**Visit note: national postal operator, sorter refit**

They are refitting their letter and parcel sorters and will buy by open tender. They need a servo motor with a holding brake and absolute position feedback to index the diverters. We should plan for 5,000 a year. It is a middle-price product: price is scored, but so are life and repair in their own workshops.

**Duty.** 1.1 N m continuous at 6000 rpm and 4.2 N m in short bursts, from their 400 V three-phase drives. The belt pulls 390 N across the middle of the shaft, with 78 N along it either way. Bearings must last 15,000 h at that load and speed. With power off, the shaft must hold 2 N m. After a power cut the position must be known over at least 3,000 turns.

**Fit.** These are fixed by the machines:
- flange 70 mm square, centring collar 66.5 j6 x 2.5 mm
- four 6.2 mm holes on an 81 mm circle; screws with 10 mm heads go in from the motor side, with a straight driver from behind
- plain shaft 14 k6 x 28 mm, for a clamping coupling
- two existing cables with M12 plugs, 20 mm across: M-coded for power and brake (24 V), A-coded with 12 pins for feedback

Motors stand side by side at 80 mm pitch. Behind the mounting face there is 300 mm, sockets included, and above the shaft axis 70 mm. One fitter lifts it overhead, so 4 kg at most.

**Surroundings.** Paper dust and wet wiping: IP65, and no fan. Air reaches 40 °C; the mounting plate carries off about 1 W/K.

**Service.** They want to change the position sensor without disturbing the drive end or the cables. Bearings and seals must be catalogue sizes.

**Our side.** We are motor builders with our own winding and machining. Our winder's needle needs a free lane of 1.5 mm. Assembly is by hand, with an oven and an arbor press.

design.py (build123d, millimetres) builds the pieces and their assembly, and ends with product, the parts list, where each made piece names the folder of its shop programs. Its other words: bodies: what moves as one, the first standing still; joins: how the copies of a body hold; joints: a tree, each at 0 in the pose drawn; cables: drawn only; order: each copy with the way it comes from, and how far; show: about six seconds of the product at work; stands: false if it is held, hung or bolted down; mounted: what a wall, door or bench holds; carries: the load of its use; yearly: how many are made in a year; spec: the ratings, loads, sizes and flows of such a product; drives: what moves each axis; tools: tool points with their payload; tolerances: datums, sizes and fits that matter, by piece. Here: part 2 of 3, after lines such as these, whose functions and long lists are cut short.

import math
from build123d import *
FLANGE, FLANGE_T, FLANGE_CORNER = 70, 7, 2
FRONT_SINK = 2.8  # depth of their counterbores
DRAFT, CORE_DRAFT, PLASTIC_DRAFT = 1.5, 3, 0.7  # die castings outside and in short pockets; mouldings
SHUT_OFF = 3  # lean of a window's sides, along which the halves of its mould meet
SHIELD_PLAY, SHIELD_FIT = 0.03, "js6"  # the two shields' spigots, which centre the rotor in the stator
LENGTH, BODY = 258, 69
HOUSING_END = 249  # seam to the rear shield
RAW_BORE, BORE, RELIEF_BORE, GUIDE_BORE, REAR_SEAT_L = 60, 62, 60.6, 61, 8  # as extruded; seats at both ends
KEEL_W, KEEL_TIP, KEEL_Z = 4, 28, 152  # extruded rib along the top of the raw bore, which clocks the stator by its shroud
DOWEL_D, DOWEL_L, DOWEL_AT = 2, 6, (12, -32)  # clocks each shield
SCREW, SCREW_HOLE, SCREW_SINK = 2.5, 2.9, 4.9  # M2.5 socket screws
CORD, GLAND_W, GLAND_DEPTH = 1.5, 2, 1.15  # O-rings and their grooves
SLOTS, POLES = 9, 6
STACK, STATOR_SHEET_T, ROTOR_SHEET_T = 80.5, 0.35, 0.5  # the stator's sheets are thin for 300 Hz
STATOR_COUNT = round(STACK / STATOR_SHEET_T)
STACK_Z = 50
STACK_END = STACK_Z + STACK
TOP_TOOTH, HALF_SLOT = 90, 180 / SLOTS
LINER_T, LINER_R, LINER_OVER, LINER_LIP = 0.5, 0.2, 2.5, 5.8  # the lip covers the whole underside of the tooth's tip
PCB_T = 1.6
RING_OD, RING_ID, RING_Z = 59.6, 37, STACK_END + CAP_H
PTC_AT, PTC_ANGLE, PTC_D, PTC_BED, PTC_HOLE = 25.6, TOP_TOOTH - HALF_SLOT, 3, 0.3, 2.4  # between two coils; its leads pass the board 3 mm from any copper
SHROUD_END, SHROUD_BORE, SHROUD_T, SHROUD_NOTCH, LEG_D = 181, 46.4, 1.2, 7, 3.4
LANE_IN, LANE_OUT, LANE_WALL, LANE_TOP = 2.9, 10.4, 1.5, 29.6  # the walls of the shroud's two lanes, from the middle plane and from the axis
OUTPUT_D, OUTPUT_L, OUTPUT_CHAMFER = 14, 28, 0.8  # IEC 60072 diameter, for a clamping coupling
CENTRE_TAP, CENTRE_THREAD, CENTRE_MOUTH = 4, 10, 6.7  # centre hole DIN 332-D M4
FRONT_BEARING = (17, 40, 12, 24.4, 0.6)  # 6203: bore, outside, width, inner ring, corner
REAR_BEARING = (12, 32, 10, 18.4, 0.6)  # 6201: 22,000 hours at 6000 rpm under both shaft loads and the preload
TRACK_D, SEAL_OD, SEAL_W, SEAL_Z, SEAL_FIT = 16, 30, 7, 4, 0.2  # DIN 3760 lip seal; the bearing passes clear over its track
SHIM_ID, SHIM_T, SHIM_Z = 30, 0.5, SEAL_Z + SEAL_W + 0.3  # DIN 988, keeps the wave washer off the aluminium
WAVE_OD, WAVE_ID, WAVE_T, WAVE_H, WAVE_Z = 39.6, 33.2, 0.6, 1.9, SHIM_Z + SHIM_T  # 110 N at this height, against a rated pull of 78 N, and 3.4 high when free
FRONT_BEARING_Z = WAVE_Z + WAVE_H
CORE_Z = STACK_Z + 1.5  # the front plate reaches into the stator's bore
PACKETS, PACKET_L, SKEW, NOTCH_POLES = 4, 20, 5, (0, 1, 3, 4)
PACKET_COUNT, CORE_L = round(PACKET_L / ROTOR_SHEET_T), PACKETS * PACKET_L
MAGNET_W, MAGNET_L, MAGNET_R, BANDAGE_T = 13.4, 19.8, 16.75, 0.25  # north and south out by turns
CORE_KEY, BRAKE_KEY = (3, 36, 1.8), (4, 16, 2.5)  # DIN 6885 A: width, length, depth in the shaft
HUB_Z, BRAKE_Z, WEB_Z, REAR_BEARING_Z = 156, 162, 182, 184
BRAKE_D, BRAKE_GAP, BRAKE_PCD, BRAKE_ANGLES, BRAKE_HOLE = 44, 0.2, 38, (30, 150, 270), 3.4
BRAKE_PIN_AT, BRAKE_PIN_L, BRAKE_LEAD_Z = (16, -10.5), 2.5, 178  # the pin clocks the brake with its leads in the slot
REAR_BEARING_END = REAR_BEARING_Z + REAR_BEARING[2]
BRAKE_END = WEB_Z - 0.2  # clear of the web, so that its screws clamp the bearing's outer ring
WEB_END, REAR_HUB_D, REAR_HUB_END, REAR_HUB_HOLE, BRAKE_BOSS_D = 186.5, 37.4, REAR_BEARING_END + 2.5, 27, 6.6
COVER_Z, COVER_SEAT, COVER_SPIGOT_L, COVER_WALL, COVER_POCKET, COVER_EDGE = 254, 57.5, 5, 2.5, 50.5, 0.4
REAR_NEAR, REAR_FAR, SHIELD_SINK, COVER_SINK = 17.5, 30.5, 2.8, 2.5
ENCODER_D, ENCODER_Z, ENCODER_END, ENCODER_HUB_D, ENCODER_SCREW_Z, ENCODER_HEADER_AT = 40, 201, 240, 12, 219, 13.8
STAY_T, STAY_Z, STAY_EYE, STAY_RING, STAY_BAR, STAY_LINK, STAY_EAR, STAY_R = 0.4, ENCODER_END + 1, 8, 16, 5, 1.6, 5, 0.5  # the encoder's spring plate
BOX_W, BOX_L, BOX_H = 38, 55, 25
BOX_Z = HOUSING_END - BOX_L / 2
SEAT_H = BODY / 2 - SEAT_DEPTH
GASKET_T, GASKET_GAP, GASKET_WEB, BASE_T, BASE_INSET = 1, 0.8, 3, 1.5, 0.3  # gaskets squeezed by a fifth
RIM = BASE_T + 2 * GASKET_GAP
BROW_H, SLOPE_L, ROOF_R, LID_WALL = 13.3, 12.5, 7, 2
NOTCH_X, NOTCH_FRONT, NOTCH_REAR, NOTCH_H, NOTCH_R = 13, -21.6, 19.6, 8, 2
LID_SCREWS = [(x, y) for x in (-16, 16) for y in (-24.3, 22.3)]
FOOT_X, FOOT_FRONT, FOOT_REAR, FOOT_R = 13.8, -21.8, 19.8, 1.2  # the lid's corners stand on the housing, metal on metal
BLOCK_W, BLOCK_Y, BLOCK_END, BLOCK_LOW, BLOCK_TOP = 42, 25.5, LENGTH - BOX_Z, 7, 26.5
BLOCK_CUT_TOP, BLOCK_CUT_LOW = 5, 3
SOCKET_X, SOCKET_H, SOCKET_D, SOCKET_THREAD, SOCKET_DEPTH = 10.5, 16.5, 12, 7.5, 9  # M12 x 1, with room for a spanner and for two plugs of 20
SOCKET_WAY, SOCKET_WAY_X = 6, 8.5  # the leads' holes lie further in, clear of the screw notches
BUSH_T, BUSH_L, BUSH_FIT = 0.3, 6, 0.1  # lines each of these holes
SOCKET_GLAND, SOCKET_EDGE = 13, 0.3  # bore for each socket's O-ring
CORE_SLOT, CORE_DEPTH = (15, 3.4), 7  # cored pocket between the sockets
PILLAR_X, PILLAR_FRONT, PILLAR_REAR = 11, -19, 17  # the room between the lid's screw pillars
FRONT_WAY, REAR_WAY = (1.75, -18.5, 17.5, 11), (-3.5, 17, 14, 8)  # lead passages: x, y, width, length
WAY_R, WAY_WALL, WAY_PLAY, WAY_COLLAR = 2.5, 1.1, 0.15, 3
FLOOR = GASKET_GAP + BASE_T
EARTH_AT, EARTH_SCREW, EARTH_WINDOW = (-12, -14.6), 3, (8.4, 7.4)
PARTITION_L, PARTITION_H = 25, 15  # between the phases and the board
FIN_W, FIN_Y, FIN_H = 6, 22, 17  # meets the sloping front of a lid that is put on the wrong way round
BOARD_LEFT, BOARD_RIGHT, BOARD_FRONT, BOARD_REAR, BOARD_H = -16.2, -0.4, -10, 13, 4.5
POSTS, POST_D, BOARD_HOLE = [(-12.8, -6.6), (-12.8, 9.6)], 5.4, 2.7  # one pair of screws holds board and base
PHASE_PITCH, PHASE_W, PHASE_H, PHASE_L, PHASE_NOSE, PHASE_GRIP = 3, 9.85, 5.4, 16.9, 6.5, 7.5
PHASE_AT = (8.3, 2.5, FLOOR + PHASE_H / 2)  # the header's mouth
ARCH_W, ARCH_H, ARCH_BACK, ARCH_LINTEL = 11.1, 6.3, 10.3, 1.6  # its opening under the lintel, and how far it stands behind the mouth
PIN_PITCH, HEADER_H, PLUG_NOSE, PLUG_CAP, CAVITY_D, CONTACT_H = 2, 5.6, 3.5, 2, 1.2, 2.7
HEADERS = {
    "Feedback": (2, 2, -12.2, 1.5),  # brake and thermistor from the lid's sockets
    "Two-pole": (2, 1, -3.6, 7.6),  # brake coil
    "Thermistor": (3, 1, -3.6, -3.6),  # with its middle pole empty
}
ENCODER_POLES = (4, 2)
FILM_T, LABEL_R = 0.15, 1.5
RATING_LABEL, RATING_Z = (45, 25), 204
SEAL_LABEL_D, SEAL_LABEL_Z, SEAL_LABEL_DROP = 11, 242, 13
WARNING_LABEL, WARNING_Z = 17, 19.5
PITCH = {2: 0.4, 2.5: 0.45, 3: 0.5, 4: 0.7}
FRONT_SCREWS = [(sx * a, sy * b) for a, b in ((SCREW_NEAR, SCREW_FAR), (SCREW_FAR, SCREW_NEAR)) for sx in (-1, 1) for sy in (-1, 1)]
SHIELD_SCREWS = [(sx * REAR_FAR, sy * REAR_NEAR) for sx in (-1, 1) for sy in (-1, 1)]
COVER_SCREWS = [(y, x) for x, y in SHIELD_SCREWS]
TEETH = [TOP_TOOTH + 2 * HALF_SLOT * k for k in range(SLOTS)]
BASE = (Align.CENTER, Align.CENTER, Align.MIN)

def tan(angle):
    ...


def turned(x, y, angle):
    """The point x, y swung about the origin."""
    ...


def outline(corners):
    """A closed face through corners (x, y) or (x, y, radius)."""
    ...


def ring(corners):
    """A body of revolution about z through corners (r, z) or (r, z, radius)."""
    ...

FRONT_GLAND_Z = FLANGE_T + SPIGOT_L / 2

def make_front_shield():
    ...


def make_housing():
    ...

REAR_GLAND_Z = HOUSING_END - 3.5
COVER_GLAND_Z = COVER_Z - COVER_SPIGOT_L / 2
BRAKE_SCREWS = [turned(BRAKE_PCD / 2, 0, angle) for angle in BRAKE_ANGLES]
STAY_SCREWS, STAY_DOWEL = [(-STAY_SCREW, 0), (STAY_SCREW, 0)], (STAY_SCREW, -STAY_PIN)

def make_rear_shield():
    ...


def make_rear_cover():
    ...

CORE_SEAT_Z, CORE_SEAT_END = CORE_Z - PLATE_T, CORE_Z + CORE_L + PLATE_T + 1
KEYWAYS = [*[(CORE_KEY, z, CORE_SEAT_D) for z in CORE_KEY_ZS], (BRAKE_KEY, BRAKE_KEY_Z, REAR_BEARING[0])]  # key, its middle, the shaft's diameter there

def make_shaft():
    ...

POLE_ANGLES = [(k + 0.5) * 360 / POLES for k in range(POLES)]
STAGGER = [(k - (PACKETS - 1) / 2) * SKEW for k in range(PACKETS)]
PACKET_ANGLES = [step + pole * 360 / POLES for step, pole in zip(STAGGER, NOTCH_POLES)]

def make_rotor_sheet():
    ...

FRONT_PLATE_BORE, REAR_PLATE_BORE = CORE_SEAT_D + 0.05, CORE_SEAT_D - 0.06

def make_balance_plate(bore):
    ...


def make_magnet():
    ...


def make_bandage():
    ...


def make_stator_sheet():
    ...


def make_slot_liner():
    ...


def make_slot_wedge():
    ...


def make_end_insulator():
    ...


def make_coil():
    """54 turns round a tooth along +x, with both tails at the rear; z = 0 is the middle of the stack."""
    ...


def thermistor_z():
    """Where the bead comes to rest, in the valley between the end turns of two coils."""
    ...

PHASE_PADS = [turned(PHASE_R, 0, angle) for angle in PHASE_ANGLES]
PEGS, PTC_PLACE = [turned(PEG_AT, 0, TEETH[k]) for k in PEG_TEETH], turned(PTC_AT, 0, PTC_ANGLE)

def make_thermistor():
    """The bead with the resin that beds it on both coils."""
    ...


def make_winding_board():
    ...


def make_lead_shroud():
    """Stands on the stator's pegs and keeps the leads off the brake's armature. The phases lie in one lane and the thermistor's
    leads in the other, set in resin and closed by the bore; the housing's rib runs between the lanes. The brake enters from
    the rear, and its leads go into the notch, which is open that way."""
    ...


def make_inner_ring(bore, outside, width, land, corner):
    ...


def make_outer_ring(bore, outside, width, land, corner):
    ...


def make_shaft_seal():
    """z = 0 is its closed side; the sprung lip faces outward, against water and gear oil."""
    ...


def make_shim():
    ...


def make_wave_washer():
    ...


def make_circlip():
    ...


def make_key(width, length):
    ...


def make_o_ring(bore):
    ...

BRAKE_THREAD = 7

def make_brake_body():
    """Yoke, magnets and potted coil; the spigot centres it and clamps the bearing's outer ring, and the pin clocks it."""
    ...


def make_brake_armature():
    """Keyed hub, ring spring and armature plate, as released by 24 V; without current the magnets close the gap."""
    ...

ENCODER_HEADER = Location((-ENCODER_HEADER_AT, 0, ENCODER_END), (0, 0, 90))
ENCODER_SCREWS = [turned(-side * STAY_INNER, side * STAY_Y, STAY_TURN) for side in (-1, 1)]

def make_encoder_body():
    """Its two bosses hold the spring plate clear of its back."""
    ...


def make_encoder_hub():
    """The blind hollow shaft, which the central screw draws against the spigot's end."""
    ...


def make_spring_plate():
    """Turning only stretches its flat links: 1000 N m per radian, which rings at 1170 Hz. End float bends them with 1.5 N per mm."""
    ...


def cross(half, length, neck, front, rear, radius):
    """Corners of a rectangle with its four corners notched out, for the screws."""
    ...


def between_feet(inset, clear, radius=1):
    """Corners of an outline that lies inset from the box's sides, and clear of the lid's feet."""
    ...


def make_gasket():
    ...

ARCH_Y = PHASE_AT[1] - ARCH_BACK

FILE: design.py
def arch_opening():
    """The room under the arch, and the window in the floor beneath it."""
    with BuildPart(mode=Mode.PRIVATE) as room:
        for z, spread in ((GASKET_GAP, 2 * (BASE_T + ARCH_H) * tan(SHUT_OFF)), (FLOOR + ARCH_H, 0)):
            with BuildSketch(Plane.XY.offset(z)):
                with Locations((PHASE_AT[0], ARCH_Y)):
                    Rectangle(ARCH_W + spread, BASE_T + 0.6 + spread)
        loft(ruled=True)
    return room.part


def make_box_base():
    """z = 0 is the box's seat. It lies between the two gaskets and stands on its two posts; its collars line the passages."""
    with BuildPart() as base:
        with BuildSketch(Plane.XY.offset(GASKET_GAP)):
            add(outline(between_feet(BASE_INSET, BASE_INSET)))
        extrude(amount=BASE_T)
        with BuildSketch(Plane.XY.offset(GASKET_GAP)):
            for x, y, width, length in (FRONT_WAY, REAR_WAY):
                with Locations((x, y)):
                    RectangleRounded(width - 2 * WAY_PLAY, length - 2 * WAY_PLAY, WAY_R - WAY_PLAY)
        extrude(amount=-WAY_COLLAR)
        with Locations(*POSTS):
            Cylinder(POST_D / 2, BOARD_H, align=BASE)
            Hole(SCREW_HOLE / 2)
        arch_end = PHASE_AT[0] + ARCH_W / 2 + ARCH_H * tan(SHUT_OFF) + BASE_T
        walls = [(BASE_T / 2, 0, BASE_T, PARTITION_L, PARTITION_H), (0, FIN_Y, FIN_W, BASE_T, FIN_H),
                 ((arch_end + BASE_T / 2) / 2, ARCH_Y, arch_end - BASE_T / 2, BASE_T, FLOOR + ARCH_H + ARCH_LINTEL)]
        for x, y, width, length, top in walls:  # partition, fin and arch
            with BuildSketch(Plane.XY.offset(FLOOR)):
                with Locations((x, y)):
                    Rectangle(width, length)
            extrude(amount=top - FLOOR, taper=PLASTIC_DRAFT)
        add(arch_opening(), mode=Mode.SUBTRACT)
        with BuildSketch(Plane.XY.offset(GASKET_GAP - WAY_COLLAR)):
            for x, y, width, length in (FRONT_WAY, REAR_WAY):
                with Locations((x, y)):
                    RectangleRounded(width - 2 * (WAY_PLAY + WAY_WALL), length - 2 * (WAY_PLAY + WAY_WALL), WAY_R - WAY_WALL)
        extrude(amount=WAY_COLLAR + BASE_T, taper=-PLASTIC_DRAFT, mode=Mode.SUBTRACT)
        with BuildSketch():
            with Locations((EARTH_AT[0] + (EARTH_WINDOW[0] - EARTH_WINDOW[1]) / 2, EARTH_AT[1])):
                RectangleRounded(*EARTH_WINDOW, 2)
        extrude(amount=FLOOR, mode=Mode.SUBTRACT)
    return base.part


def hood(wall, draft, front_wall):
    """The lid's outer body, or the room at a wall's depth inside it: a rounded roof with a sloping front."""
    half, top, end, lean = BOX_W / 2 - wall, BOX_H - wall, BOX_L / 2 - front_wall, tan(draft)
    slope = (BOX_H - BROW_H) / SLOPE_L
    shift = wall * math.hypot(1, 1 / slope)  # of the sloping face, along y
    brow = BROW_H + max(front_wall - shift, 0) * slope
    roof = half - (top - RIM) * lean
    with BuildPart(mode=Mode.PRIVATE) as body:
        extrude(Plane.XZ * outline([(-half, RIM), (half, RIM), (roof, top, ROOF_R - wall), (-roof, top, ROOF_R - wall)]), amount=BOX_L, both=True)
        extrude(Plane.YZ * outline([(-end, RIM), (end, RIM), (end - (top - RIM) * lean, top), (SLOPE_L - BOX_L / 2 + shift - wall / slope, top, 2),
                                    ((brow - RIM) * lean - end, brow, 1)]), amount=BOX_W, both=True, mode=Mode.INTERSECT)
    return body.part


def lid_room():
    with BuildPart(mode=Mode.PRIVATE) as room:
        extrude(Pos(Z=RIM) * outline(cross(BOX_W / 2 + 2, BOX_L, PILLAR_X, PILLAR_FRONT, PILLAR_REAR, 1.5)), amount=BOX_H, taper=DRAFT + 0.5)
        add(hood(LID_WALL, DRAFT + 0.5, GASKET_WEB), mode=Mode.INTERSECT)
    return room.part


BLOCK_FRONT = Plane(origin=(0, BLOCK_Y, BLOCK_LOW), x_dir=(1, 0, 0), z_dir=(0, 1, -tan(DRAFT)))
BLOCK_FACE = Plane.XZ.offset(-BLOCK_END)


def socket_block():
    half = BLOCK_W / 2
    side = [(half - BLOCK_CUT_LOW, BLOCK_LOW), (half, BLOCK_LOW + BLOCK_CUT_LOW), (half, BLOCK_TOP - BLOCK_CUT_TOP), (half - BLOCK_CUT_TOP, BLOCK_TOP)]
    with BuildPart(mode=Mode.PRIVATE) as block:
        extrude(Plane.XZ.offset(-BLOCK_Y) * outline([(*p, 1) for p in side] + [(-x, z, 1) for x, z in reversed(side)]), amount=BLOCK_Y - BLOCK_END, taper=DRAFT)
        split(bisect_by=BLOCK_FRONT)
        with BuildSketch(BLOCK_FACE):
            with Locations((0, SOCKET_H)):
                SlotOverall(*CORE_SLOT, rotation=90)
        extrude(amount=CORE_DEPTH, taper=CORE_DRAFT + 0.5, mode=Mode.SUBTRACT)
    return block.part


def lid_casting():
    """The lid above its feet, before its holes: hood, screw notches and the eight-sided block for the sockets."""
    with BuildPart(mode=Mode.PRIVATE) as lid:
        add(hood(0, DRAFT, 0))
        with BuildSketch(Plane.XY.offset(NOTCH_H)):
            for sign in (-1, 1):
                for y, way in ((NOTCH_FRONT, -1), (NOTCH_REAR, 1)):
                    with Locations((sign * (NOTCH_X + 6), y + way * 6)):
                        RectangleRounded(12, 12, NOTCH_R)
        extrude(amount=BOX_H, taper=-DRAFT, mode=Mode.SUBTRACT)
        add(socket_block())
        add(lid_room(), mode=Mode.SUBTRACT)
    return lid.part


def foot_corners(stock=0):
    """The corners of each of the lid's four feet."""
    return [[(side * (FOOT_X - stock), y - way * stock, FOOT_R), (side * BOX_W / 2, y - way * stock), (side * BOX_W / 2, way * BOX_L / 2), (side * (FOOT_X - stock), way * BOX_L / 2)]
            for side in (-1, 1) for y, way in ((FOOT_FRONT, -1), (FOOT_REAR, 1))]


SOCKET_SEATS = [Location((x, BLOCK_END, SOCKET_H), (-90, 0, 0)) for x in (SOCKET_X, -SOCKET_X)]  # power, feedback
SOCKET_WAYS = [Location((x, BLOCK_END, SOCKET_H), (-90, 0, 0)) for x in (SOCKET_WAY_X, -SOCKET_WAY_X)]
SOCKET_WAY_L = BLOCK_END - BOX_L / 2 + GASKET_WEB + 1.5


def make_box_lid():
    with BuildPart() as lid:
        add(lid_casting())
        with BuildSketch():
            add([outline(corners) for corners in foot_corners()])
        extrude(amount=RIM)
        with Locations(*LID_SCREWS):
            Cylinder(SCREW_HOLE / 2, NOTCH_H, align=BASE, mode=Mode.SUBTRACT)
        with Locations(*SOCKET_SEATS):
            CounterSinkHole(SOCKET_GLAND / 2, SOCKET_GLAND / 2 + SOCKET_EDGE, GLAND_W, 90)
            Hole(SOCKET_D / 2, SOCKET_THREAD)
            Hole((SOCKET_D - 1) / 2, SOCKET_DEPTH)
        with Locations(*SOCKET_WAYS):
            Hole(SOCKET_WAY / 2, SOCKET_WAY_L)
    return lid.part


SOCKET_TAIL = 6


def make_socket(pins, circle):
    """M12 flange socket to IEC 61076-2, with its key and its pins, and its leads potted in its back; the plug comes from +z."""
    crest, neck = SOCKET_D / 2, SOCKET_GLAND / 2 - GLAND_DEPTH
    with BuildPart() as socket:
        with BuildSketch():
            RegularPolygon(7.5, 6, major_radius=False, rotation=30)
        extrude(amount=3)
        add(ring([(0, -SOCKET_TAIL), (crest - 0.5, -SOCKET_TAIL), (crest, 0.5 - SOCKET_TAIL), (crest, -GLAND_W), (neck, -GLAND_W), (neck, 0), (crest, 0),
                  (crest, 11.5), (crest - 0.5, 12), (4.3, 12), (4.3, 3), (0, 3)]))
        with Locations((0, 4.2, 3)):
            Box(1.2, 1.4, 8, align=BASE)
        with Locations((0, 0, 3)):
            with PolarLocations(circle / 2, pins, 90 + 180 / pins):
                Cylinder(0.35, 6, align=BASE)
    return socket.part


def make_lead_bush():
    with BuildPart() as bush:
        Cylinder((SOCKET_WAY + BUSH_FIT) / 2, BUSH_L, align=BASE)
        Hole(SOCKET_WAY / 2 - BUSH_T)
    return bush.part


def make_terminal_board():
    with BuildPart() as board:
        with BuildSketch():
            with Locations((BOARD_LEFT, BOARD_FRONT)):
                Rectangle(BOARD_RIGHT - BOARD_LEFT, BOARD_REAR - BOARD_FRONT, align=Align.MIN)
            with Locations(*POSTS):
                Circle(BOARD_HOLE / 2, mode=Mode.SUBTRACT)
        extrude(amount=PCB_T)
    return board.part


def keyed(width, height, play=0):
    """The section of a plug's nose, or with play of its pocket; a cut corner keys it."""
    x, y = width / 2 + play, height / 2 + play
    return outline([(0.7 - x, -y), (x, -y), (x, y), (-x, y), (-x, 0.7 - y)])


def make_phase_header():
    """The shrouded pins on the winding's leads; z = 0 is its middle, and the plug comes from +y. Two sprung ears catch behind the arch."""
    half, top, flange, ear = PHASE_W / 2, PHASE_H / 2, -ARCH_BACK - BASE_T / 2, BASE_T / 2 + 0.1 - ARCH_BACK
    with BuildPart() as header:
        Box(PHASE_W, PHASE_L, PHASE_H, align=(Align.CENTER, Align.MAX, Align.CENTER))
        with Locations((0, flange, -top)):
            Box(ARCH_W + 2.2, 1.2, ARCH_H - 0.1, align=(Align.CENTER, Align.MAX, Align.MIN))
            Box(ARCH_W - 0.15, BASE_T - 0.5, ARCH_H - 0.1, align=(Align.CENTER, Align.MIN, Align.MIN))
        for side in (-1, 1):
            extrude(outline([(side * x, y) for x, y in ((half - 0.5, -1), (half, -1), (half + 1.15, ear), (half + 0.6, ear))]), amount=1.2, both=True)
        extrude(Plane.YZ * outline([(-0.5, top), (-2.5, top + 0.7), (-2.5, top)]), amount=1, both=True)  # the latch's catch
        extrude(Plane.XZ * keyed(PHASE_W - 1.6, PHASE_H - 1.6, 0.03), amount=PHASE_NOSE, mode=Mode.SUBTRACT)
    return header.part


def make_phase_plug():
    top = PHASE_H / 2
    latch = [(5, top), (6.5, top), (6.5, top + 1.5), (-4, top + 1.5), (-4, top + 0.9), (-2.55, top + 0.25), (-2.55, top + 0.8), (5, top + 0.8)]
    with BuildPart() as plug:
        Box(PHASE_W, PHASE_GRIP, PHASE_H, align=(Align.CENTER, Align.MIN, Align.CENTER))
        extrude(Plane.XZ * keyed(PHASE_W - 1.6, PHASE_H - 1.6), amount=PHASE_NOSE - 0.1)
        extrude(Plane.YZ * outline(latch), amount=1.5, both=True)
    return plug.part


def pin_field(poles, rows):
    return poles * PIN_PITCH, rows * PIN_PITCH


def make_header(poles, rows):
    """Stands on z = 0; a latch at each end springs over the plug."""
    (length, width), top = pin_field(poles, rows), HEADER_H + PLUG_CAP + 0.05
    end = length / 2 + 2.05
    latch = [(0, 0), (end, 0), (end, top + 1.2), (end - 0.4, top + 1.2), (end - 0.95, top), (end - 0.5, top), (end - 0.5, 1.2), (0, 1.2)]
    with BuildPart() as header:
        extrude(Plane.XZ * outline(latch), amount=1.2, both=True)
        mirror(about=Plane.YZ)
        Box(length + 2, width + 2, HEADER_H, align=BASE)
        extrude(Pos(Z=HEADER_H) * keyed(length + 0.6, width + 0.6, 0.03), amount=-PLUG_NOSE, mode=Mode.SUBTRACT)
    return header.part


def make_plug(poles, rows):
    """Each wire ends on a crimp contact, at the foot of its cavity."""
    length, width = pin_field(poles, rows)
    with BuildPart() as plug:
        with Locations((0, 0, HEADER_H)):
            Box(length + 2.9, width + 1, PLUG_CAP, align=BASE)
        extrude(Pos(Z=HEADER_H) * keyed(length + 0.6, width + 0.6), amount=0.1 - PLUG_NOSE)
        with Locations((0, 0, CONTACT_H)):
            with GridLocations(PIN_PITCH, PIN_PITCH, poles, rows):
                Cylinder(CAVITY_D / 2, HEADER_H + PLUG_CAP, align=BASE, mode=Mode.SUBTRACT)
    return plug.part


LUG_T, LUG_BEND, LUG_H, LUG_BARREL, WASHER_T = 0.75, 3.6, 9, 3.3, 0.4
LUG_WIRE = LUG_BEND + LUG_BARREL / 2


def make_earth_lug():
    """A ring terminal whose barrel is turned upright."""
    with BuildPart() as lug:
        with BuildSketch():
            Circle(2.85)
            Rectangle(LUG_BEND + LUG_T, 2.8, align=(Align.MIN, Align.CENTER))
            Circle(1.6, mode=Mode.SUBTRACT)
        extrude(amount=LUG_T)
        with Locations((LUG_BEND, 0)):
            Box(LUG_T, 2.8, LUG_H / 2 + 1, align=(Align.MIN, Align.CENTER, Align.MIN))
        with BuildSketch(Plane.XY.offset(LUG_H)):
            with Locations((LUG_WIRE, 0)):
                Circle(LUG_BARREL / 2)
                Circle(LUG_BARREL / 2 - LUG_T - 0.1, mode=Mode.SUBTRACT)
        extrude(amount=-LUG_H / 2)
    return lug.part


# ================================================================ labels
def make_rating_label():
    with BuildPart() as label:
        with BuildSketch():
            RectangleRounded(*RATING_LABEL, LABEL_R)
        extrude(amount=FILM_T)
    return label.part


def make_seal_label():
    with BuildPart() as label:
        Cylinder(SEAL_LABEL_D / 2, FILM_T, align=BASE)
    return label.part


def warning_corners():
    return [(*turned(WARNING_LABEL / 2, WARNING_LABEL / 2 * tan(22.5), 45 * k), 1) for k in range(8)]


def make_warning_label():
    with BuildPart() as label:
        extrude(outline(warning_corners()), amount=FILM_T)
    return label.part


# ================================================================ screws and pins
CAP_HEADS = {2.5: (4.5, 2), 3: (5.5, 2.5), 4: (7, 3)}  # ISO 4762: head, key
PAN_HEADS = {2: (4, 1.6), 3: (5.6, 2.4)}  # ISO 7045: head, height


def make_cap_screw(d, length):
    head, key = CAP_HEADS[d]
    with BuildPart() as screw:
        add(ring([(0, -length), (0.38 * d, -length), (d / 2, 0.12 * d - length), (d / 2, 0), (head / 2, 0), (head / 2, 0.9 * d), (head / 2 - 0.1 * d, d), (0, d)]))
        with BuildSketch(Plane.XY.offset(d)):
            RegularPolygon(key / 2, 6, major_radius=False)
        extrude(amount=-0.55 * d, mode=Mode.SUBTRACT)
    return screw.part


def make_pan_screw(d, length):
    head, height = PAN_HEADS[d]
    with BuildPart() as screw:
        add(ring([(0, -length), (0.38 * d, -length), (d / 2, 0.12 * d - length), (d / 2, 0), (head / 2, 0), (head / 2, height, 0.55 * height), (0, height)]))
        with BuildSketch(Plane.XY.offset(height)):
            Rectangle(0.55 * head, 0.22 * d)
            Rectangle(0.22 * d, 0.55 * head)
        extrude(amount=-0.6 * height, mode=Mode.SUBTRACT)
    return screw.part


def make_lock_washer():
    """Serrated, as pressed flat."""
    with BuildPart() as washer:
        Cylinder(3, WASHER_T, align=BASE)
        Hole(1.6)
        with PolarLocations(3, 9):
            Box(1.4, 0.3, WASHER_T, align=BASE, mode=Mode.SUBTRACT)
    return washer.part


def make_dowel():
    with BuildPart() as dowel:
        Cylinder(DOWEL_D / 2, DOWEL_L, align=BASE)
        chamfer(dowel.edges().filter_by(GeomType.CIRCLE), 0.2)
    return dowel.part


# ================================================================ places
AXIS_H = FLANGE / 2
MOTOR = Plane(origin=(0, 0, AXIS_H), x_dir=(-1, 0, 0), z_dir=(0, 1, 0)).location
BOX = Location((0, BOX_Z, AXIS_H + SEAT_H))
FLIP = Rot(0, 180, 0)


def station(z, x=0, y=0, angle=0):
    """A place on the motor's axis, z behind the flange face."""
    return MOTOR * Pos(x, y, z) * Rot(Z=angle)


def header_place(name):
    return BOX * Pos(*HEADERS[name][2:], BOARD_H + PCB_T) * Rot(Z=90)


def key_place(key, z, seat):
    return station(z, seat / 2 - key[2]) * Rot(Y=90)


def side_label(z, drop=0):
    return Plane(origin=(BODY / 2, z, AXIS_H - drop), x_dir=(0, 1, 0), z_dir=(1, 0, 0)).location


if __name__ == "__main__":
    stator_sheet, rotor_sheet, liner, coil, magnet = make_stator_sheet(), make_rotor_sheet(), make_slot_liner(), make_coil(), make_magnet()
    insulator, gasket, dowel, shield_ring, socket_ring = make_end_insulator(), make_gasket(), make_dowel(), make_o_ring(BORE - 2.5), make_o_ring(SOCKET_GLAND - 2.5)
    flange_screw, shield_screw, cover_screw, lid_screw = (make_cap_screw(SCREW, length) for length in (10, 8, 6, 12))
    brake_screw, stay_screw, encoder_screw, board_screw = make_cap_screw(3, 20), make_cap_screw(SCREW, 5), make_pan_screw(2, 4), make_cap_screw(SCREW, 10)
    wedge, core_key, bush = make_slot_wedge(), make_key(*CORE_KEY[:2]), make_lead_bush()
    assembly = Compound(children=[
        station(FLANGE_T) * make_housing(),  # Housing-1
        MOTOR * make_front_shield(),  # Front shield-1
        MOTOR * make_rear_shield(),  # Rear shield-1
        MOTOR * make_rear_cover(),  # Rear cover-1
        *[station(FRONT_SINK, *at) * FLIP * flange_screw for at in FRONT_SCREWS],  # Flange screw
        *[station(COVER_Z - SHIELD_SINK, *at) * shield_screw for at in SHIELD_SCREWS],  # Shield screw
        *[station(LENGTH - COVER_SINK, *at) * cover_screw for at in COVER_SCREWS],  # Cover screw
        *[station(z - DOWEL_L / 2, *at) * dowel for z, at in ((FLANGE_T, DOWEL_AT), (HOUSING_END, DOWEL_AT), (STAY_Z, STAY_DOWEL))],  # Dowel
        *[station(z) * shield_ring for z in (FRONT_GLAND_Z, REAR_GLAND_Z)],  # Shield O-ring
        station(COVER_GLAND_Z) * make_o_ring(COVER_SEAT - 2.5),  # Cover O-ring-1
        *[station(STACK_Z + k * STATOR_SHEET_T) * stator_sheet for k in range(STATOR_COUNT)],  # Stator sheet
        station(STACK_Z) * FLIP * insulator,  # End insulator-1
        station(STACK_END) * insulator,  # End insulator-2
        *[station(STACK_Z - LINER_OVER, angle=angle + HALF_SLOT) * liner for angle in TEETH],  # Slot liner
        *[station(STACK_Z + STACK / 2, angle=angle) * coil for angle in TEETH],  # Coil
        *[station(STACK_Z - LINER_OVER, angle=angle + HALF_SLOT) * wedge for angle in TEETH],  # Slot wedge
        MOTOR * make_thermistor(),  # Thermistor-1
        station(RING_Z) * make_winding_board(),  # Winding board-1
        MOTOR * make_lead_shroud(),  # Lead shroud-1
        MOTOR * make_shaft(),  # Shaft-1
        *[key_place(*keyway) * core_key for keyway in KEYWAYS[:-1]],  # Core key
        *[station(CORE_Z + k * ROTOR_SHEET_T, angle=PACKET_ANGLES[k // PACKET_COUNT]) * rotor_sheet for k in range(PACKETS * PACKET_COUNT)],  # Rotor sheet
        station(CORE_SEAT_Z) * make_balance_plate(FRONT_PLATE_BORE),  # Front balance plate-1
        station(CORE_Z + CORE_L) * make_balance_plate(REAR_PLATE_BORE),  # Rear balance plate-1
        *[station(CORE_Z + (k + 0.5) * PACKET_L - MAGNET_L / 2, angle=angle + step) * magnet for k, step in enumerate(STAGGER) for angle in POLE_ANGLES],  # Magnet
        station(CORE_Z) * make_bandage(),  # Bandage-1
        station(SEAL_Z + SEAL_W) * FLIP * make_shaft_seal(),  # Shaft seal-1
        station(SHIM_Z) * make_shim(),  # Shim-1
        station(WAVE_Z) * make_wave_washer(),  # Wave washer-1
        station(FRONT_BEARING_Z) * make_inner_ring(*FRONT_BEARING),  # Front bearing inner-1
        station(FRONT_BEARING_Z) * make_outer_ring(*FRONT_BEARING),  # Front bearing outer-1
        station(REAR_BEARING_Z) * make_inner_ring(*REAR_BEARING),  # Rear bearing inner-1
        station(REAR_BEARING_Z) * make_outer_ring(*REAR_BEARING),  # Rear bearing outer-1
        station(REAR_BEARING_END) * make_circlip(),  # Circlip-1
        key_place(*KEYWAYS[-1]) * make_key(*BRAKE_KEY[:2]),  # Key-1
        MOTOR * make_brake_body(),  # Brake body-1
        MOTOR * make_brake_armature(),  # Brake armature-1
        *[station(REAR_HUB_END, *at) * brake_screw for at in BRAKE_SCREWS],  # Brake screw
        MOTOR * make_encoder_body(),  # Encoder body-1
        MOTOR * make_encoder_hub(),  # Encoder hub-1
        station(ENCODER_SCREW_Z) * make_cap_screw(CENTRE_TAP, 16),  # Centre screw-1
        station(STAY_Z) * make_spring_plate(),  # Spring plate-1
        *[station(STAY_Z + STAY_T, *at) * encoder_screw for at in ENCODER_SCREWS],  # Encoder screw
        *[station(STAY_Z + STAY_T, *at) * stay_screw for at in STAY_SCREWS],  # Spring plate screw
        BOX * make_box_base(),  # Box base-1
        BOX * make_box_lid(),  # Box lid-1
        *[BOX * Pos(Z=z - (GASKET_T - GASKET_GAP) / 2) * gasket for z in (0, RIM - GASKET_GAP)],  # Gasket
        *[BOX * Pos(*at, NOTCH_H) * lid_screw for at in LID_SCREWS],  # Lid screw
        BOX * SOCKET_SEATS[0] * make_socket(6, 5.6),  # Power socket-1
        BOX * SOCKET_SEATS[1] * make_socket(12, 5.6),  # Feedback socket-1
        *[BOX * seat * Pos(Z=-GLAND_W / 2) * socket_ring for seat in SOCKET_SEATS],  # Socket O-ring
        *[BOX * way * Pos(Z=-SOCKET_WAY_L) * bush for way in SOCKET_WAYS],  # Lead bush
        BOX * Pos(*EARTH_AT) * make_earth_lug(),  # Earth lug-1
        BOX * Pos(*EARTH_AT, LUG_T) * make_lock_washer(),  # Earth washer-1
        BOX * Pos(*EARTH_AT, LUG_T + WASHER_T) * make_pan_screw(EARTH_SCREW, 6),  # Earth screw-1
        BOX * Pos(Z=BOARD_H) * make_terminal_board(),  # Terminal board-1
        *[BOX * Pos(*at, BOARD_H + PCB_T) * board_screw for at in POSTS],  # Board screw
        BOX * Pos(*PHASE_AT) * make_phase_header(),  # Phase header-1
        BOX * Pos(*PHASE_AT) * make_phase_plug(),  # Phase plug-1
        header_place("Feedback") * make_header(*HEADERS["Feedback"][:2]),  # Feedback header-1
        header_place("Feedback") * make_plug(*HEADERS["Feedback"][:2]),  # Feedback plug-1
        header_place("Two-pole") * make_header(*HEADERS["Two-pole"][:2]),  # Two-pole header-1
        header_place("Two-pole") * make_plug(*HEADERS["Two-pole"][:2]),  # Two-pole plug-1
        header_place("Thermistor") * make_header(*HEADERS["Thermistor"][:2]),  # Thermistor header-1
        header_place("Thermistor") * make_plug(*HEADERS["Thermistor"][:2]),  # Thermistor plug-1
        MOTOR * ENCODER_HEADER * make_header(*ENCODER_POLES),  # Encoder header-1
        MOTOR * ENCODER_HEADER * make_plug(*ENCODER_POLES),  # Encoder plug-1
        side_label(RATING_Z) * make_rating_label(),  # Rating label-1
        side_label(SEAL_LABEL_Z, SEAL_LABEL_DROP) * make_seal_label(),  # Seal label-1
        Pos(0, WARNING_Z, AXIS_H + BODY / 2) * make_warning_label(),  # Warning label-1
    ])

# ================================================================ leads
# The drive stands in a cabinet and is left out; its cables end at the two sockets. It holds the fuses and limits the current.
# Its stop circuit, which the thermistor trips too, slows the shaft, drops the brake and cuts the phases.
# Phases U, V, W: from the drive, 3 x 400 V, 1.4 A rated, 1.8 A at standstill, 5.3 A peak; 0.5 mm2; power socket, phase plug and header, winding board, coils, star point.
# Earth: 0.5 mm2, from the power socket to its own screw on the housing's bare seat; the lid has it by the socket's shell and by its feet.
# Brake: from the drive's brake output, 24 V, 0.38 A; power socket, feedback plug, terminal board with its suppressor diode, two-pole plug, brake coil, and back by the second wire.
# It releases with one polarity only: blue is minus, on pin 1 of both plugs, and red is plus, on pin 2.
# Encoder: from the drive's feedback input, 8 V, 0.1 A; supply, sine, cosine and data pairs, unbroken from the feedback socket to the encoder's plug.
# Thermistor: from the drive's temperature input, 2.5 V, 2 mA; feedback socket, feedback plug, terminal board, thermistor plug, thermistor, and back by the second wire.
# Every lead is ETFE wire for 600 V and 150 C, so two layers of insulation and an air gap part the phases from the low-voltage circuits.
# The lid's leads are 80 mm long or more, and the earth lead is longer than the phases: they take their plugs on the bench,
# outside the lid, and the lid lies beside its seat while they are plugged in. The encoder's leads have their slack behind the encoder.
AFT, FORE, UP = (0, 1, 0), (0, -1, 0), (0, 0, 1)
POWER_WIRE, SIGNAL_WIRE, BEND = 1.3, 0.8, 3.2  # a bend's radius, in diameters
POWER_PITCH, SIGNAL_PITCH = POWER_WIRE + 0.2, SIGNAL_WIRE + 0.15
LANE_X, LANE_H = (LANE_IN + LANE_OUT) / 2, 25.6
CONTACTS = BOARD_H + PCB_T + CONTACT_H
LOW, MIDDLE, HIGH, ROOF = 13.4, 16.7, 20.4, 21.8  # the levels on which the leads cross the box
PHASE_COLOURS, BRAKE_COLOURS, PTC_COLOURS = ("brown", "black", "grey"), ("blue", "red"), ("white", "white")
ENCODER_COLOURS = ("red", "blue", "white", "brown", "pink", "black", "grey", "green")
PAIR = [(-0.5, 0), (0.5, 0)]


def in_box(x, y, z):
    return Vector(x, BOX_Z + y, AXIS_H + SEAT_H + z)


def in_bore(x, z, height):
    """x across as in the box, z behind the flange face, and the height above the axis."""
    return Vector(x, z, AXIS_H + height)

def lead(d, colour, corners):
    """A wire along straight runs, with a round bend at each corner."""
    ways = [(b - a).normalized() for a, b in zip(corners, corners[1:])]
    through = [(corners[0], ways[0])]
    for corner, before, after in zip(corners[1:], ways, ways[1:]):
        setback = d * max(BEND * tan(before.get_angle(after) / 2), 1)
        through += [(corner - before * setback, before), (corner + after * setback, after)]
    through.append((corners[-1], ways[-1]))
    apart = [b for a, b in zip([None, *through], through) if not a or (b[0] - a[0]).length > 0.3]
    return {"d": d, "finish": f"{colour} plastic", "through": [["frame", [round(v, 2) for v in point], [round(v, 3) for v in way]] for point, way in apart]}


def side_by_side(places, across, run):
    """Corners of wires that keep their places (across, and square to it) along a run of (corner, pitch)."""
    ways = [(b[0] - a[0]).normalized() for a, b in zip(run, run[1:])]
    wires = []
    for u, v in places:
        aside, corners = Vector(across) * u + ways[0].cross(Vector(across)) * v, []
        for (corner, pitch), (_, next_pitch), before, after in zip(run, [*run[1:], run[-1]], [ways[0], *ways], [*ways, ways[-1]]):
            mitre = aside.dot(after) / (1 + before.dot(after))
            corners.append(corner + aside * pitch - before * mitre * next_pitch)
            aside -= (before + after) * mitre
        wires.append(corners)
    return wires


def to_socket(side, dx, dz, pitch=0, start=BOX_L / 2 - GASKET_WEB - 2):
    """Through the lid's wall into a socket's back: side 1 is power, -1 feedback."""
    return [(in_box(side * (SOCKET_WAY_X - 0.4) + dx, y, SOCKET_H + dz), pitch) for y in (start, BLOCK_END - SOCKET_TAIL)]


def phase_leads():
    x, mouth, z = PHASE_AT
    rise, bend = FRONT_WAY[1] - 1.5, BEND * POWER_WIRE + 0.1
    winding = []
    for side, (pad_x, pad_y) in zip((1, 0, -1), PHASE_PADS):
        lane = LANE_X - 0.3 + side * POWER_PITCH
        winding.append([in_bore(-pad_x, RING_Z + PCB_T, pad_y), in_bore(-pad_x, RING_Z + PCB_T + 2.8, pad_y), in_bore(lane, KEEL_Z - 1, LANE_H),
                        in_bore(lane, BOX_Z + rise, LANE_H), in_box(lane + 0.5, rise, z), in_box(x + side * PHASE_PITCH, mouth - PHASE_L, z)])
    turn, fold = mouth + PHASE_GRIP + bend, 0.7 - PARTITION_L / 2
    run = [(in_box(x, mouth + PHASE_GRIP, z), PHASE_PITCH), (in_box(x, turn, z), PHASE_PITCH), (in_box(x, turn, LOW), PHASE_PITCH),
           *[(in_box(x, y, height), POWER_PITCH) for y, height in ((fold, LOW), (fold, ROOF), (8, ROOF))], *to_socket(1, 0, -0.3, POWER_PITCH, 18)]
    lid = side_by_side([(1, 0), (0, 0), (-1, 0)], (1, 0, 0), run)
    return [lead(POWER_WIRE, colour, corners) for wires in (winding, lid) for colour, corners in zip(PHASE_COLOURS, wires)]


def earth_lead():
    """Up from the lug, along the front and the side, and once round between the phases' folds."""
    x, y, side = EARTH_AT[0] + LUG_WIRE, EARTH_AT[1], BOX_W / 2 - 4.8
    loop = [(x, y, LUG_H), (x, y, LOW), (side, y, LOW), (side, -4, LOW), (side, 9, 17.6), (3.2, 9, 17.6), (3.2, -4, 17.6), (12.2, -4, 16.4), (12.2, 10, 15.2)]
    return lead(POWER_WIRE, "green", [in_box(*at) for at in loop] + [at for at, _ in to_socket(1, 0, -1.9)])


def brake_leads():
    """From the brake's rim through the rear shield's slot, and up the rear passage."""
    x, y = HEADERS["Two-pole"][2:]
    level = BRAKE_D / 2 + BEND * SIGNAL_WIRE + 0.3
    run = [(in_box(x, y, CONTACTS), PIN_PITCH), (in_box(x, y, MIDDLE + 0.6), PIN_PITCH), (in_box(-1, REAR_WAY[1] - 0.5, MIDDLE + 0.6), SIGNAL_PITCH),
           *[(in_bore(-1, z, height), SIGNAL_PITCH) for z, height in ((BOX_Z + REAR_WAY[1] - 0.5, level + 0.5), (BRAKE_LEAD_Z, level + 0.5), (BRAKE_LEAD_Z, BRAKE_D / 2))]]
    return [lead(SIGNAL_WIRE, colour, corners) for colour, corners in zip(BRAKE_COLOURS, side_by_side(PAIR, AFT, run))]


def thermistor_leads():
    """Through the winding board, along their own lane, and up the far side of the front passage."""
    x, y = HEADERS["Thermistor"][2:]
    (hole_x, hole_y), rise = PTC_PLACE, FRONT_WAY[1] + 0.5
    run = [(in_box(x, y, CONTACTS), 2 * PIN_PITCH), (in_box(x, y, MIDDLE + 0.6), 2 * PIN_PITCH), (in_box(x, rise, MIDDLE), SIGNAL_PITCH),
           *[(in_bore(*at), SIGNAL_PITCH) for at in ((x, BOX_Z + rise, LANE_H), (-LANE_X, SHROUD_END + 3, LANE_H), (-LANE_X, KEEL_Z - 1, LANE_H),
                                                     (-hole_x, RING_Z + PCB_T + 2, hole_y), (-hole_x, thermistor_z() + PTC_D / 2 + PTC_BED - 0.1, hole_y))]]
    return [lead(SIGNAL_WIRE, colour, corners) for colour, corners in zip(PTC_COLOURS, side_by_side(PAIR, AFT, run))]


def feedback_leads():
    """Two pairs in three folds under the roof: the brake's to the power socket, the thermistor's to the feedback socket."""
    x, y = HEADERS["Feedback"][2:]
    fold = 2 * (BEND * SIGNAL_WIRE + SIGNAL_PITCH)
    run = [(in_box(x, y, CONTACTS), PIN_PITCH), (in_box(x, y, HIGH), PIN_PITCH),
           *[(in_box(x + k * fold, end, HIGH), SIGNAL_PITCH) for k, end in ((0, 14), (1, 14), (1, -12), (2, -12), (2, 14))]]
    cables = []
    for side, colours in ((1, BRAKE_COLOURS), (-1, PTC_COLOURS)):
        wires = side_by_side([(side / 2, v) for v in (-0.5, 0.5)], (1, 0, 0), run + to_socket(side, -side * 0.6, 1.7, SIGNAL_PITCH))
        cables += [lead(SIGNAL_WIRE, colour, corners) for colour, corners in zip(colours, wires)]
    return cables


def encoder_leads():
    """Once round behind the encoder, forward over the spring plate, and up the rear passage."""
    back, x, rise = LENGTH - COVER_WALL - 3.8, 1.2 - SOCKET_WAY_X, BOX_Z + REAR_WAY[1]
    loop = [(4, 0), (4, -15), (-16, -15), (-16, 10), (x, 10), (x, 22.5)]
    run = [(in_bore(ENCODER_HEADER_AT, ENCODER_END + CONTACT_H, 0), PIN_PITCH), (in_bore(ENCODER_HEADER_AT, back, 0), PIN_PITCH),
           *[(at, SIGNAL_PITCH) for at in (*[in_bore(across, back, height) for across, height in loop], in_bore(x, rise, loop[-1][1]), in_box(x, REAR_WAY[1], SOCKET_H - 0.8))],
           *to_socket(-1, 0, -0.8, SIGNAL_PITCH)]
    wires = side_by_side([(u, v) for u in (-1.5, -0.5, 0.5, 1.5) for v in (-0.5, 0.5)], UP, run)
    return [lead(SIGNAL_WIRE, colour, corners) for colour, corners in zip(ENCODER_COLOURS, wires)]


# ================================================================ product
def copies(name, count):
    return [f"{name}-{k + 1}" for k in range(count)]


def put(names, way=None, travel=0, **more):
    step = {"put": [names] if isinstance(names, str) else names, **more}
    return {**step, "from": list(way), "travel": travel} if way else step


def thread(male, d, pitch, start, end):
    return {"male": male, "d": d, "pitch": pitch, "from": list(start), "to": list(end)}


def made(folder, material, finish, **more):
    return {"folder": folder, "material": material, "finish": finish, **more}


def bought(name, material, finish, grams, **more):
    return {"bought": name, "material": material, "finish": finish, "grams": grams, **more}


def standard(name, finish="zinc steel"):
    return {"bought": name, "finish": finish}


def bearing(number, bore, outside, width):
    """Shielded and greased for life, with the clearance that a k5 journal and a warm rotor need."""
    return {"bought": f"ball bearing {number}-2Z/C3, {bore} x {outside} x {width}, polyurea grease for 150 C", "material": "bearing steel 100Cr6", "finish": "bright steel"}


def spigot_lands(gland_z):
    """The fit of a shield's spigot, on both sides of its O-ring."""
    return [{"at": [(BORE - SHIELD_PLAY) / 2, 0, gland_z + side * GLAND_W], "size": SHIELD_FIT} for side in (-1, 1)]


PAINT, FILM, NYLON = "#42413e paint", "white plastic", "ivory plastic"
BRAKE = "permanent-magnet holding brake 2.5 N m, 24 V 9 W, 44 x 28, bore 12"
ENCODER = "multiturn sine-cosine encoder, 1024 periods, 4096 turns, 8 V 0.1 A, blind hollow shaft 8"
SOCKET_THREADS = [thread(True, SOCKET_D, 1, (0, 0, -GLAND_W), (0, 0, -SOCKET_TAIL))]
STATOR_SHEETS, ROTOR_SHEETS, MAGNETS = copies("Stator sheet", STATOR_COUNT), copies("Rotor sheet", PACKETS * PACKET_COUNT), copies("Magnet", PACKETS * POLES)
COILS, LINERS, WEDGES = copies("Coil", SLOTS), copies("Slot liner", SLOTS), copies("Slot wedge", SLOTS)
PACKET_SHEETS = [ROTOR_SHEETS[k * PACKET_COUNT:(k + 1) * PACKET_COUNT] for k in range(PACKETS)]
MAGNET_WAYS = [(-x, 0, y) for step in STAGGER for angle in POLE_ANGLES for x, y in [turned(1, 0, angle + step)]]
OUTPUT_MIDDLE = [0, -OUTPUT_L / 2, AXIS_H]

product = {
    "name": "Servo motor, 70 mm frame, with brake and multiturn encoder",
    "yearly": 5000,
    "pieces": {
        "Housing": made("housing", "aluminium 6063-T6", PAINT),
        "Front shield": made("front_shield", "aluminium A356", "aluminium"),  # its four edges are painted like the housing
        "Rear shield": made("rear_shield", "aluminium A380", PAINT),
        "Rear cover": made("rear_cover", "aluminium A380", PAINT),
        "Shaft": made("shaft", "alloy steel 42CrMo4", "bright steel"),
        "Stator sheet": made("stator_sheet", "electrical steel M270-35A", "grey steel"),
        "Rotor sheet": made("rotor_sheet", "electrical steel M400-50A", "grey steel"),
        "Front balance plate": made("front_balance_plate", "aluminium 7075-T6", "aluminium"),
        "Rear balance plate": made("rear_balance_plate", "aluminium 7075-T6", "aluminium"),
        "End insulator": made("end_insulator", "PBT-GF30 V0", NYLON),
        "Slot liner": made("slot_liner", "PPSU", NYLON, flexible=True),
        "Slot wedge": made("slot_wedge", "PPSU", NYLON, flexible=True),
        "Winding board": made("winding_board", "FR4", "green"),
        "Lead shroud": made("lead_shroud", "PBT-GF30 V0", NYLON),
        "Spring plate": made("spring_plate", "stainless spring steel 301", "stainless steel"),
        "Box base": made("box_base", "PBT-GF30 V0", "black plastic"),
        "Box lid": made("box_lid", "aluminium A380", "#363937 paint"),
        "Gasket": made("gasket", "rubber NBR", "black rubber"),
        "Terminal board": made("terminal_board", "FR4", "green"),
        "Rating label": made("rating_label", "PET", FILM),
        "Seal label": made("seal_label", "PET", FILM),
        "Warning label": made("warning_label", "PET", FILM),
        "Coil": bought("enamelled copper wire 0.45, grade 2, 400 V, 54 turns wound on the tooth", "copper", "copper", 15.9),
        "Magnet": bought("sintered NdFeB loaf magnet N38UH, 13.4 x 3 x 19.8", "NdFeB", "nickel", 5.1),
        "Bandage": bought("resin-impregnated glass tape, 0.25 thick", "glass tape", "#d8cfa8 plastic", 4),
        "Thermistor": bought("PTC thermistor 140 C, DIN 44081, bead of 3, reinforced insulation 4 kV", "ceramic", "blue plastic", 0.04),
        "Front bearing inner": bearing(6203, *FRONT_BEARING[:3]),
        "Front bearing outer": bearing(6203, *FRONT_BEARING[:3]),
        "Rear bearing inner": bearing(6201, *REAR_BEARING[:3]),
        "Rear bearing outer": bearing(6201, *REAR_BEARING[:3]),
        "Shaft seal": bought("rotary shaft seal 16 x 30 x 7, type A, FKM", "rubber FKM", "black rubber", 8),
        "Shim": bought("shim ring DIN 988 30 x 40 x 0.5", "spring steel", "bright steel", 2.2),
        "Wave washer": bought("wave spring washer for bearing 6203, 39.6 x 33.2 x 0.6, 110 N", "spring steel", "bright steel", 1.7, flexible=True),
        "Circlip": bought("shaft circlip DIN 471 12 x 1, groove 11.5 x 1.1", "spring steel", "blackened spring steel", 0.5),
        "Key": bought("parallel key DIN6885 A 4 x 4 x 16, steel C45", "steel C45", "bright steel", 1.9),
        "Core key": bought("parallel key DIN6885 A 3 x 3 x 36, steel C45", "steel C45", "bright steel", 2.5),
        "Brake body": bought(BRAKE, "mild steel S235", "zinc steel", 165, threads=[
            thread(False, 3, PITCH[3], (*at, BRAKE_END), (*at, BRAKE_END - BRAKE_THREAD)) for at in BRAKE_SCREWS]),
        "Brake armature": bought(BRAKE, "mild steel S235", "blackened steel", 50),
        "Encoder body": bought(ENCODER, "aluminium", "aluminium", 85, threads=[
            thread(False, 2, PITCH[2], (*at, STAY_Z), (*at, STAY_Z - 5)) for at in ENCODER_SCREWS]),
        "Encoder hub": bought(ENCODER, "stainless steel 303", "bright steel", 22),
        "Power socket": bought("flange socket M12 M-coded, 5 + PE, PE on its shell, 630 V 8 A, with leads", "brass", "nickel", 11, threads=SOCKET_THREADS),
        "Feedback socket": bought("flange socket M12 A-coded, 12 pins, 30 V 1.5 A, with leads", "brass", "nickel", 11, threads=SOCKET_THREADS),
        "Phase header": bought("Micro-Fit 3.0 panel header with ears, 3 poles, gold crimp pins, 600 V 7 A, 125 C", "PA6", "black plastic", 1),
        "Phase plug": bought("Micro-Fit 3.0 latching plug, 3 poles, gold crimp contacts, 600 V 7 A, 125 C", "PA6", "black plastic", 0.7),
        "Feedback header": bought("Datamate L-Tek latching header, 2 x 2 poles, upright, 3 A, 125 C", "PA6", "black plastic", 0.4),
        "Feedback plug": bought("Datamate L-Tek plug, 2 x 2 poles, 3 A, 125 C", "PA6", "black plastic", 0.3),
        "Two-pole header": bought("Datamate L-Tek latching header, 2 poles, upright, 3 A, 125 C", "PA6", "black plastic", 0.3),
        "Two-pole plug": bought("Datamate L-Tek plug, 2 poles, 3 A, 125 C", "PA6", "black plastic", 0.2),
        "Thermistor header": bought("Datamate L-Tek latching header, 3 poles, upright, 3 A, 125 C", "PA6", "black plastic", 0.3),
        "Thermistor plug": bought("Datamate L-Tek plug, 3 poles, 3 A, 125 C", "PA6", "black plastic", 0.2),
        "Encoder header": bought("Datamate L-Tek latching header, 2 x 4 poles, upright, 3 A, 125 C, as it comes on the encoder", "PA6", "black plastic", 0.6),
        "Encoder plug": bought("Datamate L-Tek plug, 2 x 4 poles, 3 A, 125 C", "PA6", "black plastic", 0.5),
        "Lead bush": bought("insulating sleeve 5.4 x 0.35, cut to 6, 4 kV, 200 C", "rubber FKM", "black rubber", 0.07),
        "Earth lug": bought("bare crimp ring terminal M3, angled, 0.5-1.5 mm2", "copper", "tin", 0.5),
        "Shield O-ring": standard("ORING 59.5x1.5", "black rubber"),
        "Cover O-ring": standard("ORING 55x1.5", "black rubber"),
        "Socket O-ring": standard("ORING 10.5x1.5", "black rubber"),
        "Dowel": standard("ISO2338 2x6", "bright steel"),
        # The earth screw is locked by its washer; every other machine screw has a thread-locking patch, which these names leave out
        "Flange screw": standard("ISO4762 M2.5x10"),
        "Shield screw": standard("ISO4762 M2.5x8"),
        "Cover screw": standard("ISO4762 M2.5x6", "blackened steel"),
        "Lid screw": standard("ISO4762 M2.5x12", "blackened steel"),
        "Brake screw": standard("ISO4762 M3x20"),
        "Centre screw": standard("ISO4762 M4x16"),
        "Encoder screw": standard("ISO7045 M2x4"),
        "Spring plate screw": standard("ISO4762 M2.5x5"),
        "Earth screw": standard("ISO7045 M3x6"),
        "Earth washer": bought("serrated lock washer DIN 6798 A 3.2", "spring steel", "zinc steel", 0.05),
        "Board screw": standard("ISO4762 M2.5x10"),
    },
    "bodies": {
        "frame": ["Housing-1"],
        "rotor": ["Shaft-1", *ROTOR_SHEETS, *MAGNETS, "Front balance plate-1", "Rear balance plate-1", "Bandage-1", "Front bearing inner-1", "Rear bearing inner-1",
                  "Circlip-1", "Key-1", *copies("Core key", 2), "Brake armature-1", "Encoder hub-1", "Centre screw-1"],
    },
    "joins": [
        *[[a, b, "glue"] for sheets in (STATOR_SHEETS, ROTOR_SHEETS) for a, b in zip(sheets, sheets[1:])],  # bonding varnish
        *[[sheet, "Housing-1", "press"] for sheet in STATOR_SHEETS],  # shrunk in, with the housing's seat at 180 C
        ["End insulator-1", STATOR_SHEETS[0], "glue"], ["End insulator-2", STATOR_SHEETS[-1], "glue"],  # impregnating resin, as the next lines
        *[[coil, other, "glue"] for coil, liner in zip(COILS, LINERS) for other in (liner, "End insulator-1", "End insulator-2")],
        *[[wedge, liner, "glue"] for wedge, liner in zip(WEDGES, LINERS)],
        ["Thermistor-1", "Coil-1", "glue"], ["Winding board-1", "End insulator-2", "glue"], ["Lead shroud-1", "Winding board-1", "glue"], ["Lead shroud-1", "End insulator-2", "glue"],
        *[[coil, "Winding board-1", "solder"] for coil in COILS],
        *[[name, "Shaft-1", "glue"] for name in ("Front balance plate-1", *ROTOR_SHEETS)],  # retaining compound takes the backlash out of the keys
        ["Rear balance plate-1", "Shaft-1", "press"],
        *[[magnet, PACKET_SHEETS[k // POLES][PACKET_COUNT // 2], "glue"] for k, magnet in enumerate(MAGNETS)],
        *[[magnet, "Bandage-1", "glue"] for magnet in MAGNETS],
        ["Front bearing inner-1", "Shaft-1", "press"], ["Rear bearing inner-1", "Shaft-1", "press"],
        ["Circlip-1", "Shaft-1", "snap"],  # spread with pliers into its groove
        ["Shaft seal-1", "Front shield-1", "press"], ["Dowel-1", "Housing-1", "glue"], ["Dowel-2", "Housing-1", "glue"], ["Dowel-3", "Rear shield-1", "glue"],
        *[[f"{name} header-1", "Terminal board-1", "solder"] for name in HEADERS], ["Encoder header-1", "Encoder body-1", "solder"], ["Phase header-1", "Box base-1", "snap"],
        *[[f"{name} plug-1", f"{name} header-1", "snap"] for name in (*HEADERS, "Encoder", "Phase")],
        *[[bush, "Box lid-1", "press"] for bush in copies("Lead bush", 2)],
        *[[label, "Housing-1", "glue"] for label in ("Rating label-1", "Seal label-1", "Warning label-1")],
    ],
    "joints": [{"name": "shaft", "type": "hinge", "on": "frame", "moves": "rotor", "at": [0, 0, AXIS_H], "axis": list(FORE)}],
    "drives": [{"joint": "shaft", "by": ["Coil-1", "Magnet-1"], "rated": 1.1, "peak": 4.2, "speed": 36000, "brake": True}],
    "tools": [{"on": "Shaft-1", "at": OUTPUT_MIDDLE, "payload_kg": 40}],
    "carries": [{"on": ["Shaft-1"], "newtons": 390}],
    "cables": [*phase_leads(), earth_lead(), *brake_leads(), *thermistor_leads(), *feedback_leads(), *encoder_leads()],
    "order": [
        {"group": "stator", "steps": [
            put(STATOR_SHEETS[0]), *[put(sheet, AFT, 3) for sheet in STATOR_SHEETS[1:]],
            put("End insulator-1", FORE, 15), put("End insulator-2", AFT, 15), put(LINERS, AFT, 100),
            put(COILS, in_place="wound"), put(WEDGES, AFT, 100), put("Thermistor-1", AFT, 10), put("Winding board-1", AFT, 10), put("Lead shroud-1", AFT, 10)]},
        *[{"group": f"packet {k + 1}", "steps": [put(sheets[0]), *[put(sheet, AFT, 3) for sheet in sheets[1:]]]} for k, sheets in enumerate(PACKET_SHEETS)],
